Film converters finish packaging film in heavy rolls that people still lift from a conveyor onto pallets. They need a floor-standing palletizing robot arm, with a gripper that carries two rolls side by side. Pallets stand on roller conveyors around the machine, and each roll must pass over a finished stack.

The maker is a specialist that sells through dealers and system integrators. They lift the arm in by crane, wire it to a separate cabinet and repair it on site. They also fit other tools, so the tool face must be standard. It is a premium product: lost hours cost the user more than the purchase does.

The load must stay up if power fails, and the rolls must stay gripped if the air fails. If a main joint runs away at full speed, the machine must catch it mechanically and return to work with spare parts.

| Need | Target or limit |
|---|---|
| Yearly volume | 400 |
| Payload at the tool face, gripper included | 240 kg |
| Rolls | two, 550 to 570 mm diameter, 240 mm high, 54 kg each |
| Reach, vertical axis to centre of tool face | at least 2.8 m |
| Height of the rolls' underside, 2.5 m from that axis | 400 to 2,400 mm above the floor |
| Headings | full circle, no dead sector |
| Swing speed | at least 90°/s |
| Repeatability | ±0.5 mm |
| Tool face | ISO 9409-1-160-11-M12 |
| Supply | 400 V three-phase, 13.5 kVA; air at 6 bar |
| Environment | IP65, 0 to 55 °C |
| Footing on a concrete floor | at most 1.25 m square |
| Installed mass with two rolls | at most 2,300 kg |

**Design reasoning**

**Reaching over the stack**

The rolls weigh 108 kg together, so the gripper may weigh 132 kg. The task needs three positions and a turn about the vertical, with the tool always facing down. A gantry would do that, but its posts cannot stand on a 1.25 m footing. I choose a jointed arm: column A1, shoulder A2, elbow A3, wrist A5 and turning flange A6.

Parallelogram rods could keep the flange level without A5. They save a motor and reducer of about 30 kg at the wrist, but they add a row of exposed pivots that must all stay sealed and free of play. I accept the extra weight and let the controller turn A5 against A2 and A3.

The shoulder stands 500 mm out and 1,070 mm above the foot. The link arm is 1,350 mm long, the forearm 1,070 mm, and the wrist adds 280 mm. With the link arm at its lowest, 5°, and the forearm level, reach is 500 + 1,350 cos 5° + 1,070 + 280 = 3,195 mm.

The pedestal follows from the two heights. On an 800 mm pedestal, the rolls' underside at 2.5 m runs from about 245 mm to about 2,800 mm. Bolted straight to the floor, the arm would lift them only to 2,000 mm. A 1,000 mm pedestal would leave them 445 mm up at the lowest.

**Holding 240 kg at three metres**

I estimate 61 kg for the wrist, 179 kg for the forearm with its motors and 202 kg for the link arm. I take the last two masses 0.45 m and 0.6 m along their links.

- A5 holds 301 kg × 9.81 × 0.28 m = 0.83 kN m and is rated at 1.6.
- A3 holds 301 × 9.81 × 1.35 + 179 × 9.81 × 0.45 = 4.8 kN m and is rated at 6.7.
- A2 sees 301 × 9.81 × 2.695 + 179 × 9.81 × 1.8 + 202 × 9.81 × 0.6 = 12.3 kN m and is rated at 7.0.

So A2 needs help. A coil spring that loses only a quarter of its 40 kN over the 213 mm stroke must store 17 kJ. At 2 J/cm³ that is nearly 70 kg of wire. I use a hydropneumatic strut with two nitrogen accumulators. Its annulus, 70 mm bore less 45 mm rod, is 2,258 mm². At 180 bar it pulls 40.6 kN on a 206 mm lever, which is 8.4 kN m. A2 keeps 3.9. The lever falls to nothing when the link arm is upright and changes sign behind it. There the strut pulls the arm forward and A2 must hold against it: at 140°, at most 40.6 kN × 182 mm = 7.4 kN m, less about 1 kN m from the weight that leans back. That is under A2's 7.0, but gas set to 180 bar at 20 °C pulls 12 % harder at 55 °C, which could make it 7.3. The filling pressure must be chosen anew for the heat.

The strut pulls 246 mm outside A2's bearing, which puts 10 kN m of tilt on it. The bearing pair is therefore bought for 24 kN m. I estimate 22 kN m when A1 also gives its peak torque, which is too thin a margin for an estimate, and warm gas adds 1.2. The moment must be calculated before release, and a stronger pair bought if it passes 24.

Ordinary planetary gearboxes with 3 arcminutes of play would let the tool wander 2.8 mm at full reach. I buy two-stage cycloidal reducers with preloaded main bearings, which also serve as the joints' only bearings. A 36 N m motor through 242:1 at 85 % gives A2 7.4 kN m, more than its reducer's rating. At 4,500 rpm, A1's 222:1 would allow 122°/s; I rate it at 105. A2's 90 N m brake holds 21.7 kN m at the joint, so the arm stays up even without the strut.

**Castings that are also gearboxes**

The links end in large bored seats, and column, link arm and swing frame also hold the reducers' oil. Welded boxes would need many oil-tight seams. At 400 a year, sand casting pays for its patterns and cores, and asks for draft, core windows and 3 mm of stock on machined faces.

Base and column are ductile iron, because they do not move outward with the load. Link arm, forearm and swing frame are aluminium A356, with walls of 14, 10 and 14 mm. Taken as a box, the link arm's waist sees only about 4 MPa of static bending, so in service stiffness matters more than strength. Its cast stop lugs have still to be checked against a crash.

Aluminium does not bear the preload of the A3 carrier screws: 100 kN under an M16 head on 212 mm² is 470 MPa. Rings of 450 HB wear steel spread it there and at A5.

The pedestal is welded from S235: 12 mm sides, a 20 mm floor plate and a 40 mm top, milled after welding. Brackets and covers are laser-cut; pins, pinions and the strut's cylinder parts are turned.

**When a joint runs away**

At full reach A1 carries about 4,200 kg m². At 1.83 rad/s that is 7 kJ, too much for a rubber buffer alone. A1 and A2 strike steel tubes behind polyurethane pads. A tube folding 62 mm at an estimated 130 kN takes 8 kJ. That is too little if A1 runs away at the 122°/s its motor allows, which makes 9.5 kJ. A1's tubes must be longer and fold at least 9.5 kJ / 130 kN = 73 mm, plus what the motor's spinning rotor and a motor that still drives add, which has to be worked out, for A2's tubes and A3's cups too. The lever, its fork and the drum cover round them must grow as well, or the lug slips over the tipped lever. A3 uses shorter steel cups. All are renewed after a crash.

A fixed stop would cost A1 its full circle. A lug under the column instead pushes a swinging lever from one tube to the other. The lug pushes about 217 mm from the lever's pivot and the tube backs it at 200 mm, so the lever is squeezed more than bent. A1 gets ±185°.

**Two rolls in one grip**

Gripping the cores would need two expanding mandrels and exact centring. I clamp from outside, against one centre stop. Each 100 mm air cylinder gives 4,712 N at 6 bar and moves a pair of rubber-faced jaws set at ±42°. Each jaw presses with 4,712 / (2 cos 42°) = 3,170 N. At a friction of 0.3, two jaws hold 1,900 N against a roll's 530 N. The 40 mm of stroke left on a 570 mm roll still clamps one of 536 mm. Pilot check valves trap the air. In the valve terminal they would leave 650 mm of hose between them and the cylinder, and a tear there would drop a roll, so each sits on its cylinder's closing port. A short hose from the opening port lifts it when the jaws are to open. The trapped air holds a roll at rest until it falls to 6 × 530 / 1,900 = 1.7 bar. The valves are double-solenoid ones, which stay where they are when the current fails.

**Cables, assembly and service**

Motor cables rise through A1's 110 mm guide tube. They are clamped untwisted at A1 = 0, and 870 mm of free length on the axis spreads 185° of twist. Those for A3, A5 and A6 then run inside the link arm. From the column on, the tool's air and bus lie outside as a separate wearing part and end at a rotary union over A6, so no hose is twisted by its ±350°.

The pedestal is anchored first. Base and column go on as one turntable, then the link arm with the reducers of A2 and A3, the forearm, and the wrist with those of A5 and A6. Harnesses follow, then the counterbalance, then the bench-built gripper. Three lifting eyes on the column carry the folded arm, without its gripper.

**Check against the brief**

- Payload: met at rest. Gripper 115 kg plus rolls 108 kg is 223 kg; the static torques above use the full 240. The drives' load over a fast cycle is to be tested.
- Rolls: diameter range met, 536 to 570 mm. Grip after a torn cylinder hose: met at rest, as the check valves on the closing ports trap the air; how long they hold it is to be tested. Grip on slippery film, in a fast swing and after air loss is to be tested, as friction alone holds the rolls.
- Reach: met, 3,195 mm.
- Heights: met, about 245 to 2,800 mm at 2.5 m. Nowhere does the underside go below about 180 mm, so a low pallet lying on the floor cannot take its first layer.
- Headings: met, 370° of travel.
- Swing speed: met, 105°/s.
- Repeatability: to be tested.
- Tool face: met; 160 mm circle, eleven M12, 100 mm pilot, 12 mm pin.
- Supply: 400 V and 6 bar met. The 13.5 kVA is to be tested over the hardest cycle, since the motors' ratings add up to 25.8 kW. If it draws more, the controller must hold the drives back.
- IP65 and 0 to 55 °C: to be tested, once the strut's filling suits 55 °C.
- Footing: met, 1,104 mm square. The pull on its eight M20 anchors in a crash is not yet worked out for the buyer's concrete.
- Mass: my estimate is 1,776 kg, but the tall iron base and column may bring it near 2,040 kg. To be weighed.
- Power failure: met for the arm, by the brakes, which hold 21.7, 20.6 and 2.8 kN m at A2, A3 and A5 against 12.3, 4.8 and 0.83; to be tested for the grip, which the double-solenoid valves leave closed. Runaway: not met for A1 with the present tubes; to be tested with longer ones, and for A2 and A3. Each hit costs a set of crash parts. A5 and A6 have no mechanical stops and rely on the controller; the buyer must be asked whether either counts as a main joint.
- Volume: the processes suit 400 a year; not costed.

**A swing caught too late**

The model that follows doesn't have the longer crash tubes yet. They hold up its release.

design.py (build123d, millimetres) builds the pieces and their assembly, and ends with product, the parts list, where each made piece names the folder of its shop programs. Its other words: bodies: what moves as one, the first standing still; joins: how the copies of a body hold; joints: a tree, each at 0 in the pose drawn; stops: copies that meet at the end of a range; loops: pins that close a linkage; couples: gears, screws, belts and cables; followers: pushed along until they touch; springs: their two ends; order: each copy with the way it comes from, and how far; show: about six seconds of the product at work; stands: false if it is held, hung or bolted down; mounted: what a wall, door or bench holds; pushed: stays until it is moved on; yearly: how many are made in a year; spec: the ratings, loads, sizes and flows of such a product; drives: what moves each axis; tools: tool points with their payload; harnesses: wires and cables with their ends, holds and runs, cut to length. Part 1 of 5:

FILE: design.py
"""Five-axis palletizing robot on a pedestal, with a clamp for two film rolls."""

import math
from bisect import bisect
from collections import defaultdict, namedtuple
from functools import cache
from itertools import accumulate
from types import SimpleNamespace as Sizes

from build123d import *


Screws = namedtuple("Screws", "m length pcd count")
Ring = namedtuple("Ring", "bore outer width")

# ---- Axes. Each link's x points outward along the arm and its y to the robot's left.
PEDESTAL_H = 800
SHOULDER_X, SHOULDER_Z = 500, 1070
LINK_L, FOREARM_L = 1350, 1070
WRIST_X, WRIST_DROP = 280, 250
HEADING, LINK_RISE, FOREARM_RISE, TOOL_TURN = -102, 72, 2, 48
A1_RANGE, A2_RANGE, A3_RANGE, A5_RANGE, A6_RANGE = (-185, 185), (5, 140), (-155, 0), (-40, 110), (-350, 350)
A1_Z, A2_Y, A3_Y, A5_Y, A6_Z = 430, -76, -211, 19, -228  # faces of the reducers' carriers

# ---- Threads and screws
PITCH = {3: 0.5, 4: 0.7, 5: 0.8, 6: 1, 8: 1.25, 10: 1.5, 12: 1.75, 16: 2, 20: 2.5, 24: 3}
CLEARANCE = {3: 3.4, 4: 4.5, 5: 5.5, 6: 6.6, 8: 9, 10: 11, 12: 13.5, 16: 17.5, 20: 22, 24: 26}
CAP_HEAD = {3: (5.5, 2.5), 4: (7, 3), 5: (8.5, 4), 6: (10, 5), 8: (13, 6), 10: (16, 8), 12: (18, 10), 16: (24, 14), 20: (30, 17)}  # ISO 4762: head, key
THREAD_LOCKED = [(3, 16), (4, 10), (6, 8), (6, 10), (6, 12), (8, 20), (16, 40)]  # they clamp a short length, or the compound seals their through holes
EYE_BOLTS = {10: (17, 25, 25, 45), 24: (36, 50, 50, 90)}  # DIN 580: shank, collar, the eye inside and outside
FINE = 1.5  # pitch of oil, air and gland threads
SEAT_PLAY, LEAD_IN, STOCK = 0.04, 1, 3  # off each pilot, on each seat's mouth, on each machined face of a casting

# ---- Servo motors: the flange lies on z = 0 and the shaft points to +z; rated is the torque at standstill, amps the current at rated power
MAIN = Sizes(name="Main motor", flange=192, corner_d=240, flange_t=16, body=176, length=300, spigot_d=180, spigot_h=4, screws=Screws(12, 35, 215, 4), shaft_d=32,
             shaft_l=58,
             key=(10, 8, 36), key_depth=5, sleeve_d=50, set_screw=8, throat_d=70, rotor_d=112, stack=120, bearing=Ring(40, 80, 18), kg=27, rated=36, peak=108, brake=90,
             kw=6.6, amps=14)
HAND = Sizes(name="Wrist motor", flange=118, corner_d=150, flange_t=12, body=112, length=200, spigot_d=110, spigot_h=4, screws=Screws(8, 25, 130, 4), shaft_d=19,
             shaft_l=36,
             key=(6, 6, 20), key_depth=3.5, sleeve_d=38, set_screw=6, throat_d=52, rotor_d=72, stack=72, bearing=Ring(25, 47, 12), kg=10, rated=13, peak=39, brake=18,
             kw=3, amps=6)
SOCKET_D, SOCKET_H, SOCKET_BACK, SOCKET_Y, PLUG_D, PLUG_IN = 30, 22, 25, 18, 23, 12  # M23 sockets
SLEEVE_GAP, SLEEVE_FLOOR, CHIP_GROOVE = 6, 12, 6  # input pinions

# ---- Two-stage cycloidal reducers: z runs from the carrier's face through the unit, and the spur gears lie at its far end
# kg: case, carrier, hold flange, a disc, a crankshaft and the centre gear, each at the weight of its shape in its metal
# load_ring: a steel ring that spreads the carrier screws' preload where the link is of aluminium
A1 = Sizes(name="A1", motor=MAIN, carrier_d=380, body_d=450, length=140, discs=(50, 108), bore=124, flange_d=530, flange_z=85, flange_t=28, wall=34,
           case_screws=Screws(16, 50, 490, 24), carrier_screws=Screws(20, 60, 330, 18), race=22, pins=52, pin_d=10, throw=2.5, cam_d=60, module=2, sun=84, planet=57,
           face=18,
           wheel=110, pinion=18, wheel_module=3, wheel_face=26, motor_turn=150, motor_z=286, hub=Ring(140, 175, 18), seal=Ring(120, 150, 12), tube=Ring(110, 120, 260),
           relief_d=166, roof_d=128, tip_d=114.5, load_ring=None, kg=(34, 30.8, 15.4, 17.9, 3, 12.2), rated=6000, peak=15000, moment=49000, speed=105)
A2 = Sizes(name="A2", motor=MAIN, carrier_d=330, body_d=410, length=146, discs=(48, 108), bore=56, flange_d=566, flange_z=26, flange_t=25, wall=34,
           case_screws=Screws(16, 60, 530, 24), carrier_screws=Screws(20, 60, 286, 18), race=28, pins=52, pin_d=9, throw=2.2, cam_d=60, module=2, sun=17, planet=79,
           face=20,
           wheel=0, motor_turn=30, load_ring=None, kg=(43, 24.3, 13.1, 15.6, 4.1), rated=7000, peak=17500, moment=24000, speed=101)
A3 = Sizes(name="A3", motor=MAIN, carrier_d=300, body_d=350, length=126, discs=(40, 100), bore=56, flange_d=416, flange_z=22, flange_t=22, wall=30,
           case_screws=Screws(12, 45, 386, 24), carrier_screws=Screws(16, 60, 270, 18), race=16, pins=52, pin_d=8, throw=2, cam_d=50, module=1.5, sun=20, planet=88,
           face=20,
           wheel=0, motor_turn=0, load_ring=Ring(242, 298, 10), kg=(17.1, 16.7, 8.1, 12.4, 2.8), rated=6700, peak=16750, moment=11000, speed=107)
A5 = Sizes(name="A5", motor=HAND, carrier_d=190, body_d=226, length=80, discs=(30, 62), bore=42, flange_d=274, flange_z=20, flange_t=16, wall=22,
           case_screws=Screws(10, 35, 252, 16), carrier_screws=Screws(10, 40, 170, 18), race=11, pins=40, pin_d=7, throw=1.6, cam_d=32, module=1, sun=21, planet=81,
           face=12,
           wheel=0, motor_turn=0, load_ring=Ring(152, 188, 5), kg=(5.2, 4.5, 2.2, 2.5, 0.7), rated=1600, peak=4000, moment=4000, speed=173)
A6 = Sizes(name="A6", motor=HAND, carrier_d=190, body_d=226, length=76, discs=(30, 58), bore=68, flange_d=270, flange_z=20, flange_t=16, wall=11,
           case_screws=Screws(10, 35, 250, 12), carrier_screws=Screws(10, 25, 126, 12), race=11, pins=40, pin_d=7, throw=1.6, cam_d=32, module=1.25, sun=66, planet=42,
           face=10,
           wheel=84, pinion=21, wheel_module=2, wheel_face=14, motor_turn=90, motor_z=164, hub=Ring(75, 95, 10), seal=Ring(65, 80, 8), tube=Ring(60, 65, 145),
           relief_d=90, roof_d=70, tip_d=61, load_ring=None, kg=(4.8, 6, 2.1, 1.9, 0.4, 1.6), rated=980, peak=2450, moment=2450, speed=242)
SEAT_DEPTH, PILOT_L, CASE_FRONT, GEAR_GAP, CRANKS = 4, 24, 7, 3, 3
CASE_RIM_W, CASE_RIM_H = 10, 12
REDUCER_WEB = 0.036  # webs and rims of carriers, hold flanges and gears, as a part of the carrier's diameter
O_CORD, O_GROOVE_W, O_GROOVE_H, LIP_GRIP = 3, 4, 2.4, 1.2
TUBE_LIP, TUBE_LIP_T, TUBE_CONE = 11, 9, 3  # the tip that leads a tube into its seal has DIN 3760's diameter and a slope of 1 in 3
TUBE_PIN_D, TUBE_PIN_L, TUBE_PIN_OUT, TUBE_PIN_AT = 4, 12, 4, 2.5  # a dowel in the lip keeps each guide tube from turning on its carrier
BEARING_RELIEF = 2  # between the gear bearing's inner ring and the seal behind it
SEAL_GRIP, PIN_GRIP, RUBBER_GRIP = 0.3, 0.05, 1  # interference of shaft seals, the stop's pin and rubber sleeves
EFFICIENCY, BACKLASH = 0.85, 0.1

# ---- Pedestal
PEDESTAL_W, PEDESTAL_WALL, WELD_LAND = 1080, 12, 12
TOP_PLATE_T, TOP_SEAT_DEPTH, TOP_HOLE_D, VENT_D, VENT_AT = 40, 1, 860, 6.6, 480
FLOOR_PLATE_T, FLOOR_HOLE_W, ANCHOR_AT, ANCHOR_M, ANCHOR_L, ANCHOR_WASHER = 20, 840, 470, 20, 50, Ring(21, 37, 3)
WINDOW = [(235, 700, 60), (440, 485, 80), (440, 385, 80), (235, 170, 60)]  # one side of a window

# ---- Base frame, its cover and the connector panel
FOOT_R, FOOT_H, FOOT_BORE_R, SKIRT_H, BASE_WALL = 540, 24, 440, 160, 7
DRUM_R, DRUM_TOP, DRUM_T, DRUM_SEAT_H, DRUM_SEAM, DRUM_SCREWS = 450, 614, 1.5, 34, 0.1, 8
DRUM_SEAT_R, DRUM_SCREW_Z = DRUM_R - DRUM_T, SKIRT_H + 15
STRAP_T, STRAP_ARC, STRAP_H, STRAP_Z = 6, 8, 60, 570
A1_PAD_R, BASE_THROAT_D = 204, 112
FOOT_BOLTS, FOOT_WASHER, FOOT_SPOT_D = Screws(24, 90, 980, 8), Ring(25, 44, 4), 46
LOCATING_PINS, LOCATING_PIN_D, LOCATING_PIN_L, LOCATING_PIN_IN = [(85, 482), (-85, -482)], 20, 70, 28
POCKET_BACK_R, POCKET_W, WIDE_POCKET_W, POCKET_FLOOR_Z = 452, 150, 280, 50
DUCT_X, DUCT_END_X, DUCT_W, DUCT_H, DUCT_Z, DUCT_WALL = -520, -240, 300, 180, 380, 14
PANEL_T, GASKET_T, FOAM_T = 6, 2, 3  # the foam is drawn free; spacers stop its squeeze at a third
PANEL_SPACER, LID_SPACER, BONDED_SEAL = Ring(6.2, 8, GASKET_T), Ring(4.2, 6, GASKET_T), Ring(6.7, 11, 1)
EARTH_AT, EARTH_COLLAR, EARTH_LUG_T, EARTH_THREAD = (-116, -45), 5, 1.6, 16
INLETS = {"X30": (85, 0), "X31": (15, 10), "X41": (-45, 10), "air": (-100, 10)}  # motors, data, tool, tool air
HOOD_SOCKET, HOOD_SOCKET_HOLES = (35, 112), (32, 130)  # heavy-duty connector size 24B: cut-out, holes
SHELF_T, SHELF_W, SHELF_L, SHELF_Z, SHELF_LEG, SHELF_CLAMP_X = 6, 124, 185, 345, 36, -360

# ---- Rotating column
DECK_R, DECK_Z, DECK_T, DECK_RIM_T, COLUMN_WALL, SHOULDER_WALL = 450, 620, 18, 11, 8, 12
SKIRT_R, DOME_R, DOME_Z, DECK_RIBS, DECK_RIB_T = 266, 255, 660, 8, 12
HOOD = [(SHOULDER_X, SHOULDER_Z, 262), (120, 920, 235), (0, 540, 130), (170, 540, 110)]  # circles that its side view wraps
HOOD_POLE, HOOD_TAPER, HOOD_EDGE = (400, 1180), 0.0004, 30
CHEEK_R, CHEEK_APEX = 1400, (300, 332, 620)
HOOD_MOUTH_D, HOOD_BACK, HOOD_BACK_Y = 370, [(30, 600), (150, 1300), (-300, 1300), (-300, 600)], -56
WELL_WALL, WELL_CORE_D, WELL_CORE_Y, WELL_CORE_TURNS = 8, 80, 110, (30, 120, 300)  # the motor's well ties A2's pad to the cheek
WELL_WINDOW, WELL_WINDOW_Y = (104, 96, 40), 208  # for the motor's plugs
WELL_RIBS, WELL_RIB_T, WELL_RIB_H = range(-45, 136, 60), 10, 100
STOP_PAD_R, STOP_PAD_T = 90, 16  # it spreads a blow on A2's abutment over the wall
BULKHEAD_X, BULKHEAD_T, BULKHEAD_WINDOW, BULKHEAD_BEAD = 135, 8, (40, 225, 830, 1060, 70), 12  # it closes the hood to a box
BULKHEAD_DRAIN_D, BULKHEAD_DRAIN_AT = 24, (255, 648)
PIVOT_X, PIVOT_Z, BALANCER_Y, PIVOT_BOSS_D = -440, 900, -400, 108
BRACKET_Y, BRACKET_T, BRACKET_RIBS, BRACKET_RIB_T = -252, 50, (214, 225, 238), 22  # the deck has more and thicker ribs under it
BRACKET = [(PIVOT_X, PIVOT_Z, 64), (-260, 590, 30), (30, 590, 30), (-215, 800, 70)]
WALL_HOLE, WALL_HOLE_D = (85, 790), 50  # cable way
LEDGE_X, LEDGE_Z, LEDGE_W, LEDGE_Y, LEDGE_T, LEDGE_PITCH = -60, 880, 84, -120, 10, 38  # the tool's supply parts here
# The arm is lifted without its gripper, at A2 = 82, A3 = -155 and A5 = 73, on a sling of three legs; the eyes then stand round its centre of mass.
LIFTING_EYE_M, LIFTING_BOSS_D = 24, 56
HOOD_EYE = (225, 0, 1244, 122)  # its seat, and the way it points
FRONT_EYE, BRACKET_EYE = (424, -48, 1324, 107), (-80, -277, 765, 55)

# ---- Link arm: x along it, y from outside to inside, z from front to rear, fullness, parting
LINK_WALL, LINK_BAND, LINK_CREASE = 14, 0.55, 22  # the flat band's share of the arm's width, and the slope at which the flanks leave it
LINK_ROWS = [(0, -470, -190, -272, 272, 3.2, 0), (100, -538, -165, -264, 268, 3.2, 0), (270, -552, -190, -228, 236, 3, 0), (410, -550, -228, -210, 215, 3, 0),
             (620, -543, -253, -197, 197, 3, 0), (820, -531, -260, -190, 190, 3, 0), (1070, -512, -264, -196, 196, 3.4, 0), (LINK_L, -492, -264, -217, 217, 5, 0)]
LINK_HUB_R, LINK_HUB_Y, LINK_HEAD_R, LINK_HEAD_Y = 287, -355, 222, -498
SCOOP_R, SCOOP_Y = 208, -383
EYE_X, EYE_Z, EYE_LUG_Y, EYE_SLOT_R, EYE_SWEEP = -37, 205, -520, 60, (39, 118, 198)
EYE_VENT_D = 30  # the pin's bore is cored through, so that it traps no air
EYE_LUG = [(EYE_X, EYE_Z, 76), (70, 90, 50), (320, 130, 45)]
LINK_WAY_Y, LINK_WAY_Z = (-402, -420), -40  # the motor harness runs inside, from hub to head
LINK_WINDOWS = [(-446, -362, -140, 90, 36), (-480, -392, -120, 120, 36)]  # they carry the core and let its sand out
LINK_EARTH_AT = (-110, -75)

# ---- Forearm: x along it, z from below to above, y from left to right (negated), fullness, parting
FOREARM_WALL, FOREARM_PARTING = 10, 40
FOREARM_ROWS = [(0, -240, 244, -62, 204, 6, -40), (260, -172, 206, -76, 198, 6, -40), (540, -132, 174, -96, 176, 6, -40), (760, -136, 158, -108, 158, 6, -40),
                (920, -142, 148, -114, 148, 6, -40), (FOREARM_L, -144, 144, -116, 140, 6, -40)]
ELBOW_R, ELBOW_Y, ELBOW_MOUTH_D = 256, 78, 340
TIP_R, TIP_Y, TIP_MOUTH_D, TIP_STEP_X = 150, 124, 226, FOREARM_L - 125
PAD_TAPER = 4  # the carriers' pads run out into the wall at 1 in 4
TIP_STEP_R, TIP_STEP_CORE_R = 40, 20  # the step's corner is round, and tighter in the core, so that the wall swells there
TRUSS = [[(280, 150, 14), (280, -115, 18), (560, -80, 12)], [(345, 140, 12), (605, -75, 14), (770, 110, 12)], [(645, -82, 10), (770, -85, 14), (770, 60, 10)]]
TRUSS_Y, TRUSS_SLANT = -180, 4.5
LOAD_SPOTS = [(305, 80), (305, -70), (880, -60), (900, 70)]  # for the mill's fixture, then for added loads

# ---- Swing frame and tool flange
SWING_HUB_R, SWING_HUB_Y, SWING_WALL = 146, -138, 14
A6_HOUSING_R, A6_TOP_Z = 139, -92
NECK, NECK_Y = [(0, 0, 132), (62, -138, 45), (250, -140, 43)], (-24, -112)
NECK_FLANGE_T, NECK_FILLET = 26, 16  # the neck is an open channel, whose flanges bear its twist and run round into the hub
TOOL_FLANGE_D, TOOL_PILOT_D, TOOL_PILOT_H, TOOL_PIN_D, TOOL_PIN_L, TOOL_SCREWS = 200, 100, 8, 12, 70, Screws(12, 40, 160, 12)  # ISO 9409-1-160-11-M12
UNION = Sizes(d=56, z=6, length=70, shaft_d=34, shaft_in=14, shaft_l=40, screw_z=36, screws=24, ports=24)  # rotary union with slip ring, over A6's bore
UNION_TURN, MAST_W, MAST_T, MAST_H = -5, 68, 6, 190  # the mast holds the union and the hose's end
MAST_FOOT, MAST_FEET, MAST_PAD_H = 80, [(64, -22), (64, 22)], 10
A6_CLAMP_AT, A6_CLAMP_WAY, A6_LEDGE_T = (210, 248, -70), (-5, 2, 0), 14  # it holds A6's cables on the swing frame's side of A5

# ---- Stops, mastering gauges, plugs and clamps
CRASH_TUBE = Sizes(d=60, wall=3.5, length=96, head=10, groove_z=70, groove_r=6, groove_depth=1)
# stand: how far a buffer's back lies from its seat; grip: what its screw clamps of it
CRASH_PAD = Sizes(name="Crash pad", d=CRASH_TUBE.d, h=18, stand=CRASH_TUBE.length, grip=3, m=8, screw_l=110)
CRASH_CUP = Sizes(name="Crash cup", d=50, h=50, stand=0, grip=6, m=10, screw_l=25, wall=3.5, groove_z=30)  # a runaway of A3 folds it, and it is then renewed
ABUTMENT_W, ABUTMENT_H, LUG_W, OVERRUN = 56, 63, 48, 2  # a lug meets its buffer 2 degrees past the controller's limit
A1_STOP = Sizes(x=307, wall_t=24, rib_t=18, pivot_z=280, boss_d=64, boss_h=18, boss_l=50, length=286, width=56, t=40, buffer=CRASH_PAD, buffer_at=200, reach=440,
                foot=(345, 190), pocket=[(50, -40, 20), (100, 76)], pocket_wall=12)
STOP_PIN = Sizes(shank=32, journal=36, head_d=46, head_t=6, play=0.06, end_play=0.5)
A1_LUG = Sizes(r=(330, 398), width=(65, 36), z=480, taper=12, nose=12, tooth=80, core_d=(50, 34), core_l=110, core_z=588)
A2_STOP = Sizes(r=325, turn=-116, root=120, lean=14, buffer=CRASH_PAD)
A3_STOP = Sizes(r=258, turn=91, root=130, lean=0, buffer=CRASH_CUP)
CARTRIDGE_M, CARTRIDGE_THREAD, CARTRIDGE_REACH, CARTRIDGE_GAP, EAR_R, EAR_GUARD = 12, 20, 54, 1, 16, 38
NOTCH_D, NOTCH_H, NOTCH_SHANK_D, NOTCH_SHANK_L, NOTCH_CONE_D, NOTCH_GRIP, NOTCH_BOSS_D = 16, 16, 10, 12, 8, 0.03, 24
A1_GAUGE, A2_GAUGE_R, A3_GAUGE_R, A5_GAUGE_R, A6_GAUGE_TURN = (426, 195), 308, 288, 172, 165  # mastered at A1 = 0, A2 = 90, A3 = -90, A5 = 90, A6 = 0
PLUG_M, PLUG_L = 16, 10  # DIN 906: the taper seals in the parallel thread of DIN 158
CLAMP_W, CLAMP_H, CLAMP_T, CLAMP_HOLES, CLAMP_SEAT = 71, 58, 30, 52, 48  # DIN 3015-1 size 5
CLAMP_BORES = {"Hose clamp": 42, "Harness clamp": 28, "Wrist clamp": 33, "Branch clamp": 14, "Swing clamp": 12}
HOSE_D = 8
HOSE_PLATE_Y, HOSE_PLATE_T, HOSE_PLATE_X, HOSE_PLATE_Z, HOSE_PLATE_SCREWS = -458, 12, 110, (690, 616), [(25, 640), (65, 640)]
HOSE_ARM_X, HOSE_ARM_Z, HOSE_ARM_W, HOSE_ARM_T, HOSE_ARM_Y, HOSE_ARM_SCREWS = 300, 208, 50, 12, (-500, -580), (-30, -110)

# ---- Counterbalance: z runs from the rear pivot along the rod
BARREL, BARREL_Z, BARREL_THREAD, BARREL_THREAD_L = Ring(70, 95, 360), 132, 76, 24
STUD_M, STUD_L, BOTTOM_STUD_M, BALANCER_PITCH = 30, 32, 36, 2
RELIEF_DEPTH, RELIEF_W, RELIEF_SLANT, RELIEF_RADII = 1.5, 7, 30, {STUD_M: 1.5, BOTTOM_STUD_M: 3}
BOTTOM_Z, BOTTOM_STUD_L, LOCK_NUT_H, LOCK_NUT_W = 120, 56, 18, 55  # the rear eye is turned square to the accumulators and locked there
BREATHER = Sizes(m=10, pitch=1, thread=7, across=13, collar=4, d=(11, 9), h=14, bore=6, z=29)  # under the barrel, behind the piston
ENTRY_CONE = (1.5, 5)
# Each eye holds a sealed self-aligning roller bearing between two DIN 472 circlips; gap is the room that its thrust rings fill
REAR_EYE = Sizes(name="Rear", r=72, tail=96, neck=96, width=70, gap=71, stud=BOTTOM_STUD_M, bearing=Ring(50, 90, 28), kn=107, circlip=Ring(80, 93.5, 3))
ROD_EYE = Sizes(name="Rod", r=54, tail=92, neck=60, width=60, gap=64.4, stud=STUD_M, bearing=Ring(40, 80, 28), kn=98, circlip=Ring(70, 83.5, 2.5))
RING_SHOULDER, THRUST_FLANGE_T, CIRCLIP_PLAY, CIRCLIP_GAP = 4.5, 4, 0.15, 36
HEAD_D, HEAD_L, HEAD_PORT_Z, HEAD_OIL_D, PORT_M, PORT_L = 120, 70, 26, 56, 20, 14
HEAD_FLAT, FILL_SPOT_D, FILL_SPOT_DEPTH, PORT_SEAL = 52, 34, 3, Ring(20.7, 28, 1.5)  # sealing faces of the ports
TEE_FLANGE = Sizes(length=44, width=56, t=16, holes=(18.2, 40.5), bore=13, o_ring=19)  # ISO 6162-2 DN 13
ROD_D, ROD_L, PISTON_L, PISTON_SOCKET = 45, 464, 46, 13
PISTON_SEAL, ROD_SEAL, ROD_WIPER = Ring(60, 70, 8), Ring(45, 55, 8), Ring(45, 53, 5)
WORKING_BAR, BURSTING_BAR = 180, 250  # at full stroke, and where the disc opens
ACCUMULATOR_D, ACCUMULATOR_L, ACCUMULATOR_AT, ELBOW_BLOCK, ELBOW_BLOCK_W, SIDE_PORT_Z = 170, 275, 150, 36, 30, 72
BELLOWS_D, BELLOWS_FOLDS, BELLOWS_WALL, BELLOWS_SEAT_D, BELLOWS_SEAT_L = (86, 62), 18, 1.5, 66, 12  # it tapers from the head to the rod eye
PIVOT_SHANK_D, PIVOT_HEAD_D, PIVOT_HEAD_T, PIVOT_DRAW, WASHER_D, WASHER_T = REAR_EYE.bearing.bore, 136, 10, 1, 76, 10
EYE_PIN_L, EYE_COVER, EYE_COVER_T, EYE_COVER_HOLES, EYE_PIN_HOLES = 200, (104, 72), 6, 72, 20
EYE_RIM_GAP, EYE_RIM_W, EYE_RIM_H = 2, 10, 8  # a cast rim stands round the cover

# ---- Resolver converter box
BOX_X, BOX_Y, BOX_Z, BOX_L, BOX_W, BOX_H, BOX_WALL, BOX_LID_T = 175, -178, 664, 210, 176, 44, 5, 3
BOARD_L, BOARD_W, BOARD_T, BOARD_X, BOARD_Z, BOARD_INSET = 90, 156, 1.6, 35, 15, 4.5
PEG_D, PEG_INSET, PEG_Y, DATA_PEG_Y = 3, 4.6, 2.36, 3.85  # Micro-Fit sockets: 2x4 for the resolvers, 2x5 for supply and data
DATA_SHIFT = 1  # the wider socket stands off the board's corner screw
GLAND_M, GLAND_PITCH, GLAND_Z, SIGNAL_D = 16, 24, 22, 6.8

# ---- Gripper: z = 0 is the tool flange, x runs through both rolls
ROLL_D, ROLL_H, ROLL_CORE_D, ROLL_Z, CENTRE_STOP_T = 570, 240, 76, -490, 16
ROLL_X = (ROLL_D + CENTRE_STOP_T) / 2
ADAPTER_H, HEAD_PLATE_L, PLATE_T = 35, 300, 20
ADAPTER = Sizes(rim_d=284, rim_t=25, pilot_d=80, pilot_h=6, grip=22, screws_x=112, screws_y=(-60, -20, 20, 60))  # its screws lie beside the cross plate
BEAM_L, BEAM_W, BEAM_H, BEAM_Y, BEAM_WEB, BEAM_CHORD, BEAM_EYES = 1340, 60, 120, 170, 4, 20, 1250
BEAM_TOP = -ADAPTER_H - PLATE_T
BEAM_BOTTOM, FRAME_W = BEAM_TOP - BEAM_H, 2 * BEAM_Y + BEAM_W
END_PLATE_Z, END_WINDOW_D, END_HOLE_D, END_HOLE_Y = (-203, -48), 96, 40, 100
RAIL = Sizes(start=100, length=560, width=23, height=22, pitch=60, seat=13, top=40, block=(84, 48), holes=35, at=(185, 385))  # profile rail 25
CYLINDER = Sizes(bore=100, stroke=160, out=120, side=110, length=298, cap=36, holes=89, rod_d=25, stand=51, thread=20, thread_l=40, z=-125, newtons=4712)  # ISO 15552
# The 40 mm of stroke that are left on the roll still clamp one of 536 mm.
SLIDE_T, PUSH_BLOCK_T, PUSH_BLOCK_W = 20, 30, 120
SLIDE_TOP = BEAM_BOTTOM - RAIL.top
SLIDE = [(135, 200, 15), (410, 200, 30), (490, 305, 15), (615, 175, 15)]  # one side
SLIDE_WINDOW = (215, 520, 115)
JAW_TURN, JAW_W, JAW_T, JAW_H, JAW_RIB, JAW_FACE, PAD_T = 42, 150, 60, 230, 10, 12, 8
TIE_Z, TIE_W, TIE_T, TIE_HOLE = -355, 24, 5, 50
CROSS_PLATE_L, CENTRE_STOP_W, CENTRE_STOP_H, CENTRE_STOP_HEAD = 190, 100, 190, (90, 25)
GUARD_X, GUARD_Z, GUARD_T = (75, 440), (-212, -155), 3
TANK_D, TANK_L, TANK_AT, TANK_FEET = 160, 340, (-60, -292, -140), 160
VALVE, VALVE_HOLES, SENSOR_AT, SENSOR_M = (70, 150, 50), 130, (70, 105), 18
BUS_NODE = (0, 70, -50, 0, 3)  # it stands out of the valve terminal, so that a hand reaches its plug


# ======== Sketch and feature helpers

def outline(points, plane=Plane.XY):
    """A polygon; a third number rounds that corner."""
    with BuildSketch(plane) as sketch:
        area = sum(a[0] * b[1] - a[1] * b[0] for a, b in zip(points, [*points[1:], points[0]]))
        Polygon(*[p[:2] for p in points[::1 if area > 0 else -1]], align=None)
        for x, y, *radius in points:
            if radius:
                fillet(sketch.vertices().sort_by_distance((x, y, 0))[0], radius[0])
    return sketch.sketch


def oblong(x0, x1, y0, y1, radius=0):
    return [(x, y, radius) if radius else (x, y) for x, y in ((x0, y0), (x1, y0), (x1, y1), (x0, y1))]


def wrapped(circles, plane=Plane.XY):
    """The outline of a band laid counter-clockwise round circles (x, y, radius)."""
    pairs = list(zip(circles, [*circles[1:], circles[0]]))
    normals = [math.atan2(b[1] - a[1], b[0] - a[0]) - math.acos((a[2] - b[2]) / math.dist(a[:2], b[:2])) for a, b in pairs]
    on = lambda c, angle: (c[0] + c[2] * math.cos(angle), c[1] + c[2] * math.sin(angle))
    with BuildSketch(plane) as sketch:
        with BuildLine():
            for k, (a, b) in enumerate(pairs):
                ThreePointArc(on(a, normals[k - 1]), on(a, normals[k - 1] + (normals[k] - normals[k - 1]) % math.tau / 2), on(a, normals[k]))
                Line(on(a, normals[k]), on(b, normals[k]))
        make_face()
    return sketch.sketch


def turned(profile, plane=Plane.XY, mode=Mode.ADD):
    """Revolves (radius, height) points about the plane's normal."""
    side = Plane(plane.origin, x_dir=plane.x_dir, z_dir=-plane.y_dir)
    return revolve(outline(profile, side), Axis(plane.origin, plane.z_dir), mode=mode)


def round_bar(d, z0, z1, plane=Plane.XY, mode=Mode.ADD, bore=0):
    return turned(oblong(bore / 2, d / 2, z0, z1), plane, mode)


def prism(points, z0, z1, plane=Plane.XY, mode=Mode.ADD, taper=0):
    return extrude(outline(points, plane.offset(z0)), abs(z1 - z0), dir=plane.z_dir * math.copysign(1, z1 - z0), taper=taper, mode=mode)


def polar(radius, degrees):
    return radius * math.cos(math.radians(degrees)), radius * math.sin(math.radians(degrees))


def circle_of(pcd, count, first=0):
    return [polar(pcd / 2, first + 360 * k / count) for k in range(count)]


def hexagon(across_flats):
    return circle_of(across_flats / math.cos(math.pi / 6), 6)


def upright(x=0, y=0, z=0):
    return Plane((x, y, z), x_dir=(1, 0, 0), z_dir=(0, 0, 1))


def rightward(x=0, y=0, z=0):
    """A plane whose normal points to the robot's right, with x and z as its axes."""
    return Plane((x, y, z), x_dir=(1, 0, 0), z_dir=(0, -1, 0))


def forward(x=0, y=0, z=0):
    return Plane((x, y, z), x_dir=(0, 1, 0), z_dir=(1, 0, 0))


def facing(plane, z=0):
    """The plane at height z, turned over."""
    return Plane(plane.offset(z).origin, x_dir=plane.x_dir, z_dir=-plane.z_dir)


def shifted(plane, x=0, y=0, z=0, turn=0):
    return Plane(plane.location * Pos(x, y, z) * Rot(0, 0, turn))


def radial(radius, degrees, z=0, plane=Plane.XY):
    """The plane that touches a cylinder about the given plane's normal."""
    return Plane(shifted(plane, turn=degrees).location * forward(radius, 0, z).location)


def within(frame, plane):
    return Plane(frame.location * plane.location)


def xyz(vector):
    return [round(v, 6) for v in vector]


def corners(width, height):
    return [(sx * width / 2, sy * height / 2) for sx, sy in ((1, 1), (-1, 1), (-1, -1), (1, -1))]


def pair(spacing):
    return [(-spacing / 2, 0), (spacing / 2, 0)]


def centred(width, height, radius=0):
    return oblong(-width / 2, width / 2, -height / 2, height / 2, radius)


def pattern(screws):
    return circle_of(screws.pcd, screws.count, 180 / screws.count)


# Holes enter at their plane and run against its normal. depth is that of the full drill diameter.
Holes = namedtuple("Holes", "plane spots d depth m thread pitch", defaults=(0, 0, 0))
CENTRE = [(0, 0)]


def tapped(plane, spots, m, thread, pitch=0, depth=0):
    pitch = pitch or PITCH[m]
    return Holes(plane, spots, round(m - pitch + 0.01, 1), depth or thread + 2 * pitch, m, thread, pitch)


def drill(*sets):
    for holes in sets:
        for d, depth in ((holes.d, holes.depth), (holes.m, holes.thread)):
            if d:
                with BuildSketch(holes.plane.offset(2 if holes.m else 0)) as mouths:
                    with Locations(*holes.spots):
                        Circle(d / 2)
                extrude(mouths.sketch, -depth - (2 if holes.m else 0), mode=Mode.SUBTRACT)


def drill_points(holes):
    for spot in holes.spots:
        turned([(0, 0), (holes.d / 2, 0), (0, -0.3 * holes.d)], shifted(holes.plane, *spot, -holes.depth), Mode.SUBTRACT)


def drill_pointed(*sets):
    for holes in sets:
        drill(holes)
        drill_points(holes)


def seat(d, depth, plane):
    """A bore with a lead-in at its mouth."""
    turned([(0, -depth), (d / 2, -depth), (d / 2, -LEAD_IN), (d / 2 + LEAD_IN, 0), (0, 0)], plane, Mode.SUBTRACT)


def all_round(edges, count):
    """The face that these edges close when they are repeated about z."""
    return Face(Wire([edge.rotate(Axis.Z, 360 * k / count) for k in range(count) for edge in edges]))


def teeth(module, count, z0, z1):
    """An involute spur gear of 20 degrees with a tooth on +x."""
    pitch_r, alpha = module * count / 2, math.radians(20)
    base, tip, root = pitch_r * math.cos(alpha), pitch_r + module, pitch_r - 1.25 * module
    involute = lambda r: math.tan(a := math.acos(min(base / r, 1))) - a
    half = lambda r: math.degrees((math.pi * module / 2 - BACKLASH) / (2 * pitch_r) + involute(pitch_r) - involute(r))
    start = max(base, root)
    flank = [start + (tip - start) * t for t in (0, 0.08, 0.25, 0.6, 1)]
    step = 360 / count
    with BuildLine() as tooth:
        for side in (-1, 1):
            Spline(*[polar(r, side * half(r)) for r in flank])
            if root < start:
                Line(polar(root, side * half(start)), polar(start, side * half(start)))
        ThreePointArc(*[polar(tip, side * half(tip)) for side in (-1, 0, 1)])
        ThreePointArc(polar(root, half(start)), polar(root, step / 2), polar(root, step - half(start)))
    extrude(Pos(0, 0, z0) * all_round(tooth.edges(), count), z1 - z0, dir=(0, 0, 1))


def section(x, y0, y1, z0, z1, n, mid, slope, creased):
    """A link's outline across x: n is 2 for an ellipse and 6 for nearly square; both halves lean in from the parting by slope."""
    y, half, edges = (y0 + y1) / 2, (y1 - y0) / 2, []
    for high in (z1 - mid, z0 - mid):
        lean = slope * abs(high)
        turns = [k * math.pi / 400 for k in range(401)]
        rise = [abs(math.sin(t)) ** (2 / n) if 0 < k < 400 else 0 for k, t in enumerate(turns)]
        fine = [Vector(x, y + (half - lean * r) * math.copysign(abs(math.cos(t)) ** (2 / n), math.cos(t)), mid + high * r) for t, r in zip(turns, rise)]
        run = [0, *accumulate((b - a).length for a, b in zip(fine, fine[1:]))]
        spots = [(bisect(run, s := run[-1] * k / 16) - 1, s) for k in range(1, 16)]
        points = [fine[0], *(fine[i] + (fine[i + 1] - fine[i]) * ((s - run[i]) / (run[i + 1] - run[i])) for i, s in spots), fine[-1]]
        ways = [Vector(0, -lean, way * high).normalized() * (run[-1] / 16) for way in (1, -1)]
        steps, outer = list(range(17)), points[-1]
        if creased:  # the outer side is a flat band, which meets the rounded flanks in an edge
            points[12:], steps[12:] = [outer + Vector(0, lean, high) * LINK_BAND], [13]
            ways[1] = Vector(0, 0, -high).normalized().rotate(Axis.X, math.copysign(LINK_CREASE, -high)) * ((points[-1] - points[-2]).length / 2)
            edges.append(Edge.make_line(points[-1], outer))
        edges.append(Edge.make_spline(points, ways, parameters=steps, scale=False))
    return Wire(edges)


def even(rows, count=19):
    """Rows at even steps, on curves that pass through the given ones and never overshoot them."""
    steps = [b[0] - a[0] for a, b in zip(rows, rows[1:])]
    rates = [[(v - u) / h for u, v in zip(a, b)] for a, b, h in zip(rows, rows[1:], steps)]
    slopes = [rates[0], *([2 * p * q / (p + q) if p * q > 0 else 0 for p, q in zip(a, b)] for a, b in zip(rates, rates[1:])), rates[-1]]
    out = []
    for i in range(count):
        s, k = i * sum(steps) / (count - 1), 0
        while k < len(steps) - 1 and s > steps[k]:
            s, k = s - steps[k], k + 1
        t, h = s / steps[k], steps[k]
        out.append([(1 + 2 * t) * (1 - t) ** 2 * a + t * (1 - t) ** 2 * h * p + t * t * (3 - 2 * t) * b + t * t * (t - 1) * h * q
                    for a, b, p, q in zip(rows[k], rows[k + 1], slopes[k], slopes[k + 1])])
    return out


def lofted(rows, wall=0, plane=Plane.XY, draft=1.5, creased=False):
    """A smooth solid through rows; with a wall, the room inside it."""
    inner = [(x, y0 + wall, y1 - wall, z0 + wall, z1 - wall, n, mid) for x, y0, y1, z0, z1, n, mid in rows]
    return Solid.make_loft([plane * section(*row, math.tan(math.radians(draft)), creased) for row in even(inner)])


# ======== Where the joints' units sit in the links

A1_AT = upright(z=A1_Z)  # in base frame and column
A2_IN_COLUMN, A2_IN_LINK = rightward(SHOULDER_X, A2_Y, SHOULDER_Z), rightward(y=A2_Y)
A3_IN_LINK, A3_IN_FOREARM = rightward(LINK_L, A3_Y), rightward(y=A3_Y)
A5_IN_FOREARM, A5_IN_SWING = rightward(FOREARM_L, A5_Y), rightward(y=A5_Y)
A6_AT = upright(WRIST_X, 0, A6_Z)


def case_face(g):
    return g.flange_z + g.flange_t


def wheel_z(g):
    return g.length + 2 * GEAR_GAP + g.face


def ceiling(g):
    """The far wall of the oil chamber."""
    return wheel_z(g) + (g.wheel_face if g.wheel else 0) + 4


def motor_plane(g, at):
    """The motor's flange: behind the carrier, or beside the bore of a hollow reducer."""
    if g.wheel:
        return facing(shifted(at, *polar(g.wheel_module * (g.wheel + g.pinion) / 2, g.motor_turn)), g.motor_z)
    return shifted(at, z=-g.wall, turn=g.motor_turn)


def case_holes(g, at):
    s = g.case_screws
    return tapped(facing(at, case_face(g)), pattern(s), s.m, s.length - g.flange_t + 2 * PITCH[s.m])


def carrier_holes(g, at):
    return Holes(at, pattern(g.carrier_screws), CLEARANCE[g.carrier_screws.m], g.wall)


def motor_holes(g, at):
    s = g.motor.screws
    return tapped(facing(motor_plane(g, at)), pattern(s), s.m, s.length - g.motor.flange_t + 1.6 * PITCH[s.m])


def chamber(g, at, far=None, wall=0, mode=Mode.ADD):
    """The cored oil chamber round a reducer's case; with a wall, the metal that holds it."""
    r, face, far = g.body_d / 2, case_face(g), far or ceiling(g)
    if wall:
        deep, pcd_r, m = face + case_holes(g, at).depth + wall, g.case_screws.pcd / 2, g.case_screws.m
        web = [(pcd_r - m, deep), (pcd_r - 2 * m, face + 16), (r + STOCK + wall, face + 20, 6)] if pcd_r - r > 4 * m else [(r + STOCK + wall, deep, 6)]
        turned([(0, 0), (pcd_r + 40, 0), (pcd_r + 40, deep), *web, (r + STOCK + wall, far + wall + 4, 12), (0, far + wall + 4)], at, mode)
    else:
        turned([(0, face - 20), (r - STOCK, face - 20), (r - STOCK, face + PILOT_L), (r + STOCK, face + PILOT_L), (r + STOCK, far, 3), (0, far)], at, mode)


def roof_seats(g, at):
    """Diameter, depth and mouth of the bores over a hollow reducer: for the gear bearing, for its inner ring to run free in, and for the tube's seal."""
    depths = (g.hub.width, BEARING_RELIEF, g.seal.width)
    return list(zip((g.hub.outer, g.relief_d, g.seal.outer), depths, (facing(at, z) for z in accumulate(depths, initial=ceiling(g)))))


def tube_pin_hole(g, at):
    return Holes(at, [(0, g.tube.outer / 2 + TUBE_PIN_AT)], TUBE_PIN_D, TUBE_PIN_L - TUBE_PIN_OUT)


def cut_case_seat(g, at):
    seat(g.body_d, PILOT_L + 1, facing(at, case_face(g)))
    drill(case_holes(g, at))
    if g.wheel:
        bearing, (d, depth, mouth), seal = roof_seats(g, at)
        seat(*bearing)
        round_bar(d, 0, -depth, mouth, Mode.SUBTRACT)
        seat(*seal)


def cut_carrier_seat(g, at):
    seat(g.carrier_d, SEAT_DEPTH, at.offset(SEAT_DEPTH))
    drill(carrier_holes(g, at))


def cut_motor_seat(g, at):
    seat(g.motor.spigot_d, g.motor.spigot_h + O_GROOVE_H, facing(motor_plane(g, at)))
    drill(motor_holes(g, at))


def carrier_pad(g, at, rim):
    """Keeps the thick wall between carrier and motor, which tapers out to the rim, out of a core, and lets the pinion's throat through."""
    r = g.carrier_d / 2 + 4
    turned([(0, -g.wall), (r, -g.wall), (rim, (rim - r) / PAD_TAPER - g.wall), (rim, 0), (0, 0)], at, Mode.SUBTRACT)
    round_bar(g.motor.throat_d, -g.wall - 10, 30, at)


def stop_heights(g):
    """Where lugs and buffers begin and end along their joint's axis."""
    return case_face(g) + 4, case_face(g) + 5 + ABUTMENT_H


def setback(stop):
    """How far a buffer's seat lies behind the place where its axis touches the lug's path."""
    return (polar(stop.r, stop.lean)[1] - ABUTMENT_W / 2) / polar(1, stop.lean)[0]


def buffer_seats(g, at, stop):
    """Both flanks of an abutment; they lean, so that long buffers follow the lugs' path."""
    turns = {side: stop.turn + side * stop.lean for side in (1, -1)}
    return [radial(-setback(stop), side * 90, sum(stop_heights(g)) / 2, shifted(at, *polar(stop.r, turn), turn=turn)) for side, turn in turns.items()]


def buffer_holes(stop, seats):
    b = stop.buffer
    return [tapped(plane, CENTRE, b.m, b.screw_l - b.stand - b.grip + 2) for plane in seats]


def abutment(g, at, stop, foot):
    """It backs both buffers, so that their screws bear none of a blow; foot: how far its root runs back into the link."""
    (low, high), half, flare = stop_heights(g), ABUTMENT_H / 2, (stop.root - ABUTMENT_W) / 2
    flank = [(flare, -foot), (flare, SEAT_DEPTH), (0, low - 6, 16), (0, high), (stop.root, high), (stop.root, -foot)]
    with BuildPart() as block:
        prism([(-half, -foot), (half - foot / 2, -foot), (half, SEAT_DEPTH), (half, high, 8), (-half, high)], -stop.root, stop.root,
              within(shifted(at, turn=stop.turn), rightward(Vector(stop.r, -setback(stop)).rotate(Axis.Z, stop.lean).X)))
        for plane in buffer_seats(g, at, stop):
            prism(flank, -stop.root, stop.root, Plane(plane.origin - at.z_dir * (low + high) / 2, x_dir=plane.z_dir, z_dir=-plane.x_dir), Mode.SUBTRACT)
    return block.part


def boss(d, height, plane):
    """A drafted boss that hangs back from its face."""
    turned([(0, 0), (d / 2, 0), (d / 2 + height / 12, -height), (0, -height)], plane)


def stop_lugs(g, at, stop, hub_r, turns):
    """turns: the link arm's angle against the abutment's link at both ends of the range. Each lug meets its buffer squarely."""
    near, tip = stop.buffer.stand + stop.buffer.h - setback(stop), stop.r + ABUTMENT_H / 2 - 6
    root = lambda across: (math.sqrt((hub_r - 10) ** 2 - across ** 2), across)
    for side, turn in zip((1, -1), turns):
        points = [root(near), (tip, near, 4), (tip - 8, near + LUG_W, 14), root(near + 2.6 * LUG_W)]
        prism([(x, side * y, *r) for x, y, *r in points], *stop_heights(g), shifted(at, turn=stop.turn - turn + side * (stop.lean + OVERRUN)))


def clamp_pad(plane, height):
    prism(centred(CLAMP_W + 8, CLAMP_T + 6, 6), 0, -height, plane, taper=-6)


def clamp_holes(plane, thread=14):
    return tapped(plane, pair(CLAMP_HOLES), 6, thread)


def plug_holes(plane, spots, depth):
    return tapped(plane, spots, PLUG_M, 2 * PLUG_L, FINE, depth + 4)


def fixture_holes(plane, spots, depth):
    """Holes that hold a casting on the mill; tapped afterwards, they take jacking screws or added loads"""
    return tapped(plane, spots, 8, min(depth + 3, 20), depth=depth + 6)


def cartridge_over(notch):
    """The seat of the cartridge whose pin stands over this notch when the axis is mastered."""
    return notch.offset(NOTCH_H + CARTRIDGE_GAP + CARTRIDGE_REACH)


def notch_seat(g, at, r, turn):
    """On the link that holds the reducer's case; it looks across the joint, and its x points away from the axis."""
    return facing(shifted(at, *polar(r, turn), turn=turn), stop_heights(g)[0])


def ear(plane, drop):
    """Carries a cartridge or a notch outside a hub."""
    extrude(wrapped([(0, 0, EAR_R), (-drop, EAR_R, 4), (-drop, -EAR_R, 4)], plane), -CARTRIDGE_THREAD)


def cartridge_hole(plane):
    return tapped(plane, CENTRE, CARTRIDGE_M, CARTRIDGE_THREAD + 2, 1)


def notch_hole(plane):
    return Holes(plane, CENTRE, NOTCH_SHANK_D, NOTCH_SHANK_L + 1)


def clamp_seat(origin, normal, along):
    """A clamp's foot: its y runs along the hose."""
    return Plane(origin, x_dir=Vector(along).cross(Vector(normal)), z_dir=normal)


# ======== Pedestal

SIDE_TOP = PEDESTAL_H + TOP_SEAT_DEPTH - TOP_PLATE_T
PLATE_W = PEDESTAL_W + 2 * WELD_LAND
ANCHORS = [(x * ANCHOR_AT, y * ANCHOR_AT) for x in (-1, 0, 1) for y in (-1, 0, 1) if x or y]
FOOT_SPOTS = circle_of(FOOT_BOLTS.pcd, FOOT_BOLTS.count)
TOP_SEAT, TOP_SEAT_D = upright(z=TOP_PLATE_T - TOP_SEAT_DEPTH), 2 * FOOT_R + 10
TOP_PLATE_HOLES = [tapped(TOP_SEAT, FOOT_SPOTS, FOOT_BOLTS.m, TOP_PLATE_T + 6), Holes(TOP_SEAT, LOCATING_PINS, LOCATING_PIN_D, LOCATING_PIN_IN)]
VENTS = Holes(upright(z=TOP_PLATE_T), corners(2 * VENT_AT, 2 * VENT_AT), VENT_D, TOP_PLATE_T)


def make_floor_plate():
    with BuildPart() as plate:
        prism(centred(PLATE_W, PLATE_W, 15), 0, FLOOR_PLATE_T)
        prism(centred(FLOOR_HOLE_W, FLOOR_HOLE_W, 80), 0, FLOOR_PLATE_T, mode=Mode.SUBTRACT)
        drill(Holes(upright(z=FLOOR_PLATE_T), ANCHORS, CLEARANCE[ANCHOR_M] + 2, FLOOR_PLATE_T))
    return plate.part


def make_pedestal_side():
    with BuildPart() as side:
        prism(oblong(-PEDESTAL_W / 2, PEDESTAL_W / 2 - PEDESTAL_WALL, FLOOR_PLATE_T, SIDE_TOP), 0, PEDESTAL_WALL)
        prism([*WINDOW, *((-x, z, r) for x, z, r in WINDOW[::-1])], 0, PEDESTAL_WALL, mode=Mode.SUBTRACT)
    return side.part


def make_top_plate():
    with BuildPart() as plate:
        prism(centred(PLATE_W, PLATE_W, 15), 0, TOP_PLATE_T)
        round_bar(TOP_HOLE_D, 0, TOP_PLATE_T, mode=Mode.SUBTRACT)
        round_bar(TOP_SEAT_D, 0, TOP_SEAT_DEPTH, TOP_SEAT, Mode.SUBTRACT)  # milled seat
        drill(*TOP_PLATE_HOLES, VENTS)
        drill_points(TOP_PLATE_HOLES[1])
    return plate.part


# ======== Base frame

DUCT_FACE = Plane((DUCT_X, 0, DUCT_Z), x_dir=(0, -1, 0), z_dir=(-1, 0, 0))
DUCT, DUCT_MOUTH = centred(DUCT_W, DUCT_H, 18), centred(DUCT_W - 2 * DUCT_WALL, DUCT_H - 2 * DUCT_WALL, 8)
PANEL_SPOTS = [*corners(DUCT_W - 50, DUCT_H - DUCT_WALL), (0, (DUCT_H - DUCT_WALL) / 2), (0, (DUCT_WALL - DUCT_H) / 2)]
DRUM_TURNS = [360 * (k + 0.5) / DRUM_SCREWS for k in range(DRUM_SCREWS)]
POCKETS = [(shifted(Plane.XY, turn=360 * k / FOOT_BOLTS.count), WIDE_POCKET_W if k % 4 == 2 else POCKET_W) for k in range(FOOT_BOLTS.count)]
A1_DRAIN = plug_holes(facing(A1_AT, -A1.wall), [(-100, 0)], A1.wall + 2)
BASE_FIXTURE = fixture_holes(facing(A1_AT, -A1.wall), circle_of(268, 6, 30), A1.wall)
STOP_WALL = forward(A1_STOP.x, 0, A1_STOP.pivot_z)
STOP_PIVOT = STOP_WALL.offset(A1_STOP.boss_h)
STOP_BORE, STOP_SOCKET = Holes(upright(z=A1_STOP.t), CENTRE, STOP_PIN.journal, A1_STOP.t + 1), Holes(STOP_PIVOT, CENTRE, STOP_PIN.shank, A1_STOP.boss_l + 1)
# The centre of the lug's nose, from the trailing stop's pivot, when A1 has overrun its limit; the lever then lies on a crash pad.
LUG_NOSE = Vector(Vector(A1_LUG.r[0], A1_LUG.width[0] / 2 - A1_LUG.nose * math.tan(math.radians(45 - A1_LUG.taper / 2))).rotate(Axis.Z, A1_RANGE[1] + OVERRUN - 180).Y,
                  A1_LUG.z + A1_LUG.nose - A1_STOP.pivot_z)
STOP_SWING = round(math.degrees(math.atan2(LUG_NOSE.X, LUG_NOSE.Y) + math.asin((A1_STOP.width / 2 + A1_LUG.nose) / LUG_NOSE.length)), 1)
STOP_REACH = A1_STOP.width / 2 + CRASH_PAD.stand + CRASH_PAD.h

STOP_SEATS = [radial(-STOP_REACH, 90 - side * (90 - STOP_SWING), A1_STOP.t / 2, shifted(STOP_PIVOT, *polar(A1_STOP.buffer_at, 90 + side * STOP_SWING))) for side in (-1, 1)]
A1_NOTCH = upright(*polar(*A1_GAUGE), DECK_Z + CARTRIDGE_THREAD - CARTRIDGE_REACH - CARTRIDGE_GAP - NOTCH_H)
BASE_JIG_HOLES = [BASE_FIXTURE, *buffer_holes(A1_STOP, STOP_SEATS), tapped(DUCT_FACE, PANEL_SPOTS, 6, 14), A1_DRAIN,
                  *(tapped(radial(DRUM_SEAT_R, turn, DRUM_SCREW_Z), CENTRE, 6, 13) for turn in DRUM_TURNS)]
FOOT_HOLES = [Holes(facing(Plane.XY), FOOT_SPOTS, CLEARANCE[FOOT_BOLTS.m], POCKET_FLOOR_Z),
              Holes(facing(Plane.XY), [(x, -y) for x, y in LOCATING_PINS], LOCATING_PIN_D + 0.2, POCKET_FLOOR_Z)]


def both_sides(points):
    return [*points, *((-x, *rest) for x, *rest in points[::-1])]


def stop_fork():
    """The trailing stop's wall, with a seat and a buttress behind each crash tube."""
    s, front = A1_STOP, A1_STOP.boss_h + (A1_STOP.t + ABUTMENT_H) / 2
    on_lever = lambda across, along: tuple(Vector(STOP_REACH + across, s.buffer_at + along).rotate(Axis.Z, -STOP_SWING))[:2]
    low, high, back, (far, foot) = on_lever(0, -ABUTMENT_H / 2), on_lever(0, ABUTMENT_H / 2), on_lever(s.rib_t, ABUTMENT_H / 2), (s.foot[0], s.foot[1] - s.pivot_z)
    with BuildPart() as fork:
        prism(both_sides([(far, foot), back, high, (s.boss_d, s.length / 3, s.width)]), 0, -s.wall_t, STOP_WALL)
        for side in (-1, 1):
            prism([(side * y, z) for y, z in (high, low, (low[0], foot), (back[0] + s.rib_t, foot), back)], 0, front, STOP_WALL)
        turned([(s.reach, SKIRT_H + DRUM_SEAT_H), (s.reach, A1_Z), (A1_PAD_R, A1_Z)], mode=Mode.INTERSECT)
    return fork.part


@cache
def base_skin():
    top, shoulder, fork = A1_Z + SEAT_DEPTH, SKIRT_H + DRUM_SEAT_H, stop_fork()
    with BuildPart() as skin:
        turned([(0, 0), (FOOT_R, 0), (FOOT_R - 1, FOOT_H, 20), (DRUM_R + 12, SKIRT_H, 8), (DRUM_SEAT_R, SKIRT_H), (DRUM_SEAT_R - 0.6, shoulder), (A1_PAD_R, top),
                (0, top)])
        for plane, width in POCKETS:
            prism(oblong(POCKET_BACK_R + 4, FOOT_R + 80, -width / 2, width / 2, 30), POCKET_FLOOR_Z, SKIRT_H + 1, plane, Mode.SUBTRACT, -2)
        prism(DUCT, 0, DUCT_X - DUCT_END_X, DUCT_FACE)
        add(fork)
        prism(both_sides(A1_STOP.pocket), 0, DRUM_R - A1_STOP.x, STOP_WALL, Mode.SUBTRACT)
        round_bar(A1_STOP.boss_d, 0, -A1_STOP.boss_l, STOP_PIVOT)
        boss(NOTCH_BOSS_D, A1_NOTCH.origin.Z - DUCT_Z - DUCT_H / 2 + 2, A1_NOTCH)
    return skin.part


@cache
def base_room():
    wall, under, shoulder = BASE_WALL, A1_Z - A1.wall, SKIRT_H + DRUM_SEAT_H
    with BuildPart() as doubler:  # the cone is twice as thick under the trailing stop
        turned([(DRUM_SEAT_R, shoulder - 22), (DRUM_SEAT_R, under), (A1_PAD_R + 16, under)])
        prism(oblong(A1_STOP.x - 50, DRUM_R, -A1_STOP.foot[0], A1_STOP.foot[0]), 0, A1_Z, mode=Mode.INTERSECT)
        prism(both_sides([(y + A1_STOP.pocket_wall, z - A1_STOP.pocket_wall * (z < 0), *r) for y, z, *r in A1_STOP.pocket]), -A1_STOP.wall_t, DRUM_R - A1_STOP.x, STOP_WALL)
        round_bar(A1_STOP.boss_d, 0, -A1_STOP.boss_l, STOP_PIVOT)
    with BuildPart() as room:
        turned([(0, -20), (FOOT_BORE_R, -20), (FOOT_BORE_R, FOOT_H, 5), (FOOT_R - 2 - wall, FOOT_H, 5), (DRUM_R + 10, SKIRT_H - 14, 8),
                (DRUM_SEAT_R - 14, SKIRT_H - 10, 5),
                (DRUM_SEAT_R - 14, shoulder + 3, 10), (A1_PAD_R + 28, under, 20), (BASE_THROAT_D / 2, under), (BASE_THROAT_D / 2, A1_Z + 20), (0, A1_Z + 20)])
        for plane, width in POCKETS:
            prism(oblong(POCKET_BACK_R - wall, FOOT_R + 80, -width / 2 - wall - 3, width / 2 + wall + 3, 40), 0, SKIRT_H, plane, Mode.SUBTRACT)
        add(doubler.part, mode=Mode.SUBTRACT)
        prism(DUCT_MOUTH, 20, DUCT_X - DUCT_END_X + wall, DUCT_FACE)
    return room.part


def make_base_frame():
    with BuildPart() as frame:
        add(base_skin())
        add(base_room(), mode=Mode.SUBTRACT)
        cut_carrier_seat(A1, A1_AT)
        drill(*FOOT_HOLES, *BASE_JIG_HOLES, STOP_SOCKET)
        drill_pointed(notch_hole(A1_NOTCH), tube_pin_hole(A1, A1_AT))
    return frame.part


def lever_outline(z=0):
    hub, corner = A1_STOP.width / 2, 8
    return wrapped([(0, 0, hub), *((side * (hub - corner), A1_STOP.length - corner, corner) for side in (1, -1))], upright(z=z))


def make_trailing_stop():
    """The column's lug pushes it from one buffer to the other, so that A1 turns through more than a circle"""
    with BuildPart() as lever:
        extrude(lever_outline(), A1_STOP.t)
        drill(STOP_BORE)
    return lever.part


def stop_pin_profile():
    p, end = STOP_PIN, 2 - A1_STOP.boss_l
    shank, journal, r, head = (p.shank + PIN_GRIP) / 2, (p.journal - p.play) / 2, p.head_d / 2, A1_STOP.t + p.end_play
    return [(0, end), (shank - 0.8, end), (shank, end + 3), (shank, 0), (journal - 0.5, 0), (journal, 0.5), (journal, head), (r, head), (r, head + p.head_t - 1),
            (r - 1, head + p.head_t), (0, head + p.head_t)]


def make_stop_pin():
    """It is pressed in until its step seats on the milled boss, so that its own journal sets the lever's end play"""
    with BuildPart() as pin:
        turned(stop_pin_profile())
    return pin.part


def fold_groove(d, z):
    with Locations((0, 0, z)):
        Torus(d / 2 + CRASH_TUBE.groove_r - CRASH_TUBE.groove_depth, CRASH_TUBE.groove_r, mode=Mode.SUBTRACT)


def make_crash_tube():
    c = CRASH_TUBE
    with BuildPart() as tube:
        round_bar(c.d, 0, c.length, bore=CLEARANCE[CRASH_PAD.m])
        round_bar(c.d - 2 * c.wall, 0, c.length - c.head, mode=Mode.SUBTRACT)
        fold_groove(c.d, c.groove_z)
    return tube.part


def make_crash_cup():
    """Its floor is screwed to the abutment, so that the screw's head stays below the folds"""
    c = CRASH_CUP
    with BuildPart() as cup:
        round_bar(c.d, 0, c.h, bore=CLEARANCE[c.m])
        round_bar(c.d - 2 * c.wall, c.grip, c.h, mode=Mode.SUBTRACT)
        fold_groove(c.d, c.groove_z)
    return cup.part


DRUM_NOTCH, DRUM_NOTCH_Z = math.degrees(math.asin((DUCT_W / 2 + 3) / DRUM_SEAT_R)), (DUCT_Z - DUCT_H / 2 - 3, DUCT_Z + DUCT_H / 2 + 3)
DRUM_BOTTOM, DRUM_HOLE_D = SKIRT_H + 1, 7.5
DRUM_HOLES = [*((turn, DRUM_SCREW_Z) for turn in DRUM_TURNS if turn < 180), (STRAP_ARC / 4, STRAP_Z), (180 - STRAP_ARC / 4, STRAP_Z)]


def shell_arc(r0, r1, z0, z1, start, end, mode=Mode.ADD):
    side = Plane((0, 0, 0), x_dir=(*polar(1, start), 0), z_dir=(*polar(1, start - 90), 0))
    revolve(outline(oblong(r0, r1, z0, z1), side), Axis.Z, end - start, mode=mode)


@cache
def make_left_drum_cover():
    with BuildPart() as cover:
        shell_arc(DRUM_SEAT_R, DRUM_R, DRUM_BOTTOM, DRUM_TOP, DRUM_SEAM, 180 - DRUM_SEAM)
        shell_arc(DRUM_SEAT_R - 1, DRUM_R + 1, *DRUM_NOTCH_Z, 180 - DRUM_NOTCH, 180, Mode.SUBTRACT)
        for turn, z in DRUM_HOLES:
            drill(Holes(radial(DRUM_R + 1, turn, z), CENTRE, DRUM_HOLE_D, DRUM_T + 2))
    return cover.part


def make_right_drum_cover():
    with BuildPart() as cover:
        mirror(make_left_drum_cover(), Plane.XZ)
    return cover.part


STRAP_HOLES = [tapped(radial(DRUM_SEAT_R, side * STRAP_ARC / 4), CENTRE, 6, STRAP_T + 3) for side in (-1, 1)]


def make_seam_strap():
    with BuildPart() as strap:
        shell_arc(DRUM_SEAT_R - STRAP_T, DRUM_SEAT_R, -STRAP_H / 2, STRAP_H / 2, -STRAP_ARC / 2, STRAP_ARC / 2)
        drill(*STRAP_HOLES)
    return strap.part


PANEL_FRONT = upright(z=PANEL_T)
SHELF_SPOTS = [(x, SHELF_Z - DUCT_Z - SHELF_LEG + 10) for x, _ in pair(SHELF_W - 44)]
PANEL_HOLES = [tapped(shifted(PANEL_FRONT, *INLETS["X30"]), corners(*HOOD_SOCKET_HOLES), 4, PANEL_T + 2), tapped(PANEL_FRONT, SHELF_SPOTS, 6, PANEL_T + 3),
               tapped(PANEL_FRONT, [INLETS[n] for n in ("X31", "X41", "air")], PORT_M, PANEL_T + 4, FINE), tapped(PANEL_FRONT, [EARTH_AT], 8, PANEL_T + 4)]


def make_connector_panel():
    with BuildPart() as panel:
        prism(DUCT, 0, PANEL_T)
        prism(centred(*HOOD_SOCKET, 3), 0, PANEL_T, upright(*INLETS["X30"]), Mode.SUBTRACT)
        drill(Holes(PANEL_FRONT, PANEL_SPOTS, CLEARANCE[6], PANEL_T), *PANEL_HOLES)
    return panel.part


def make_panel_gasket():
    with BuildPart() as gasket:
        prism(DUCT, 0, FOAM_T)
        prism(DUCT_MOUTH, 0, FOAM_T, mode=Mode.SUBTRACT)
        drill(Holes(upright(z=FOAM_T), PANEL_SPOTS, PANEL_SPACER.outer, FOAM_T))
    return gasket.part


PANEL_AT = DUCT_FACE.offset(GASKET_T)
SHELF_X = DUCT_X - GASKET_T
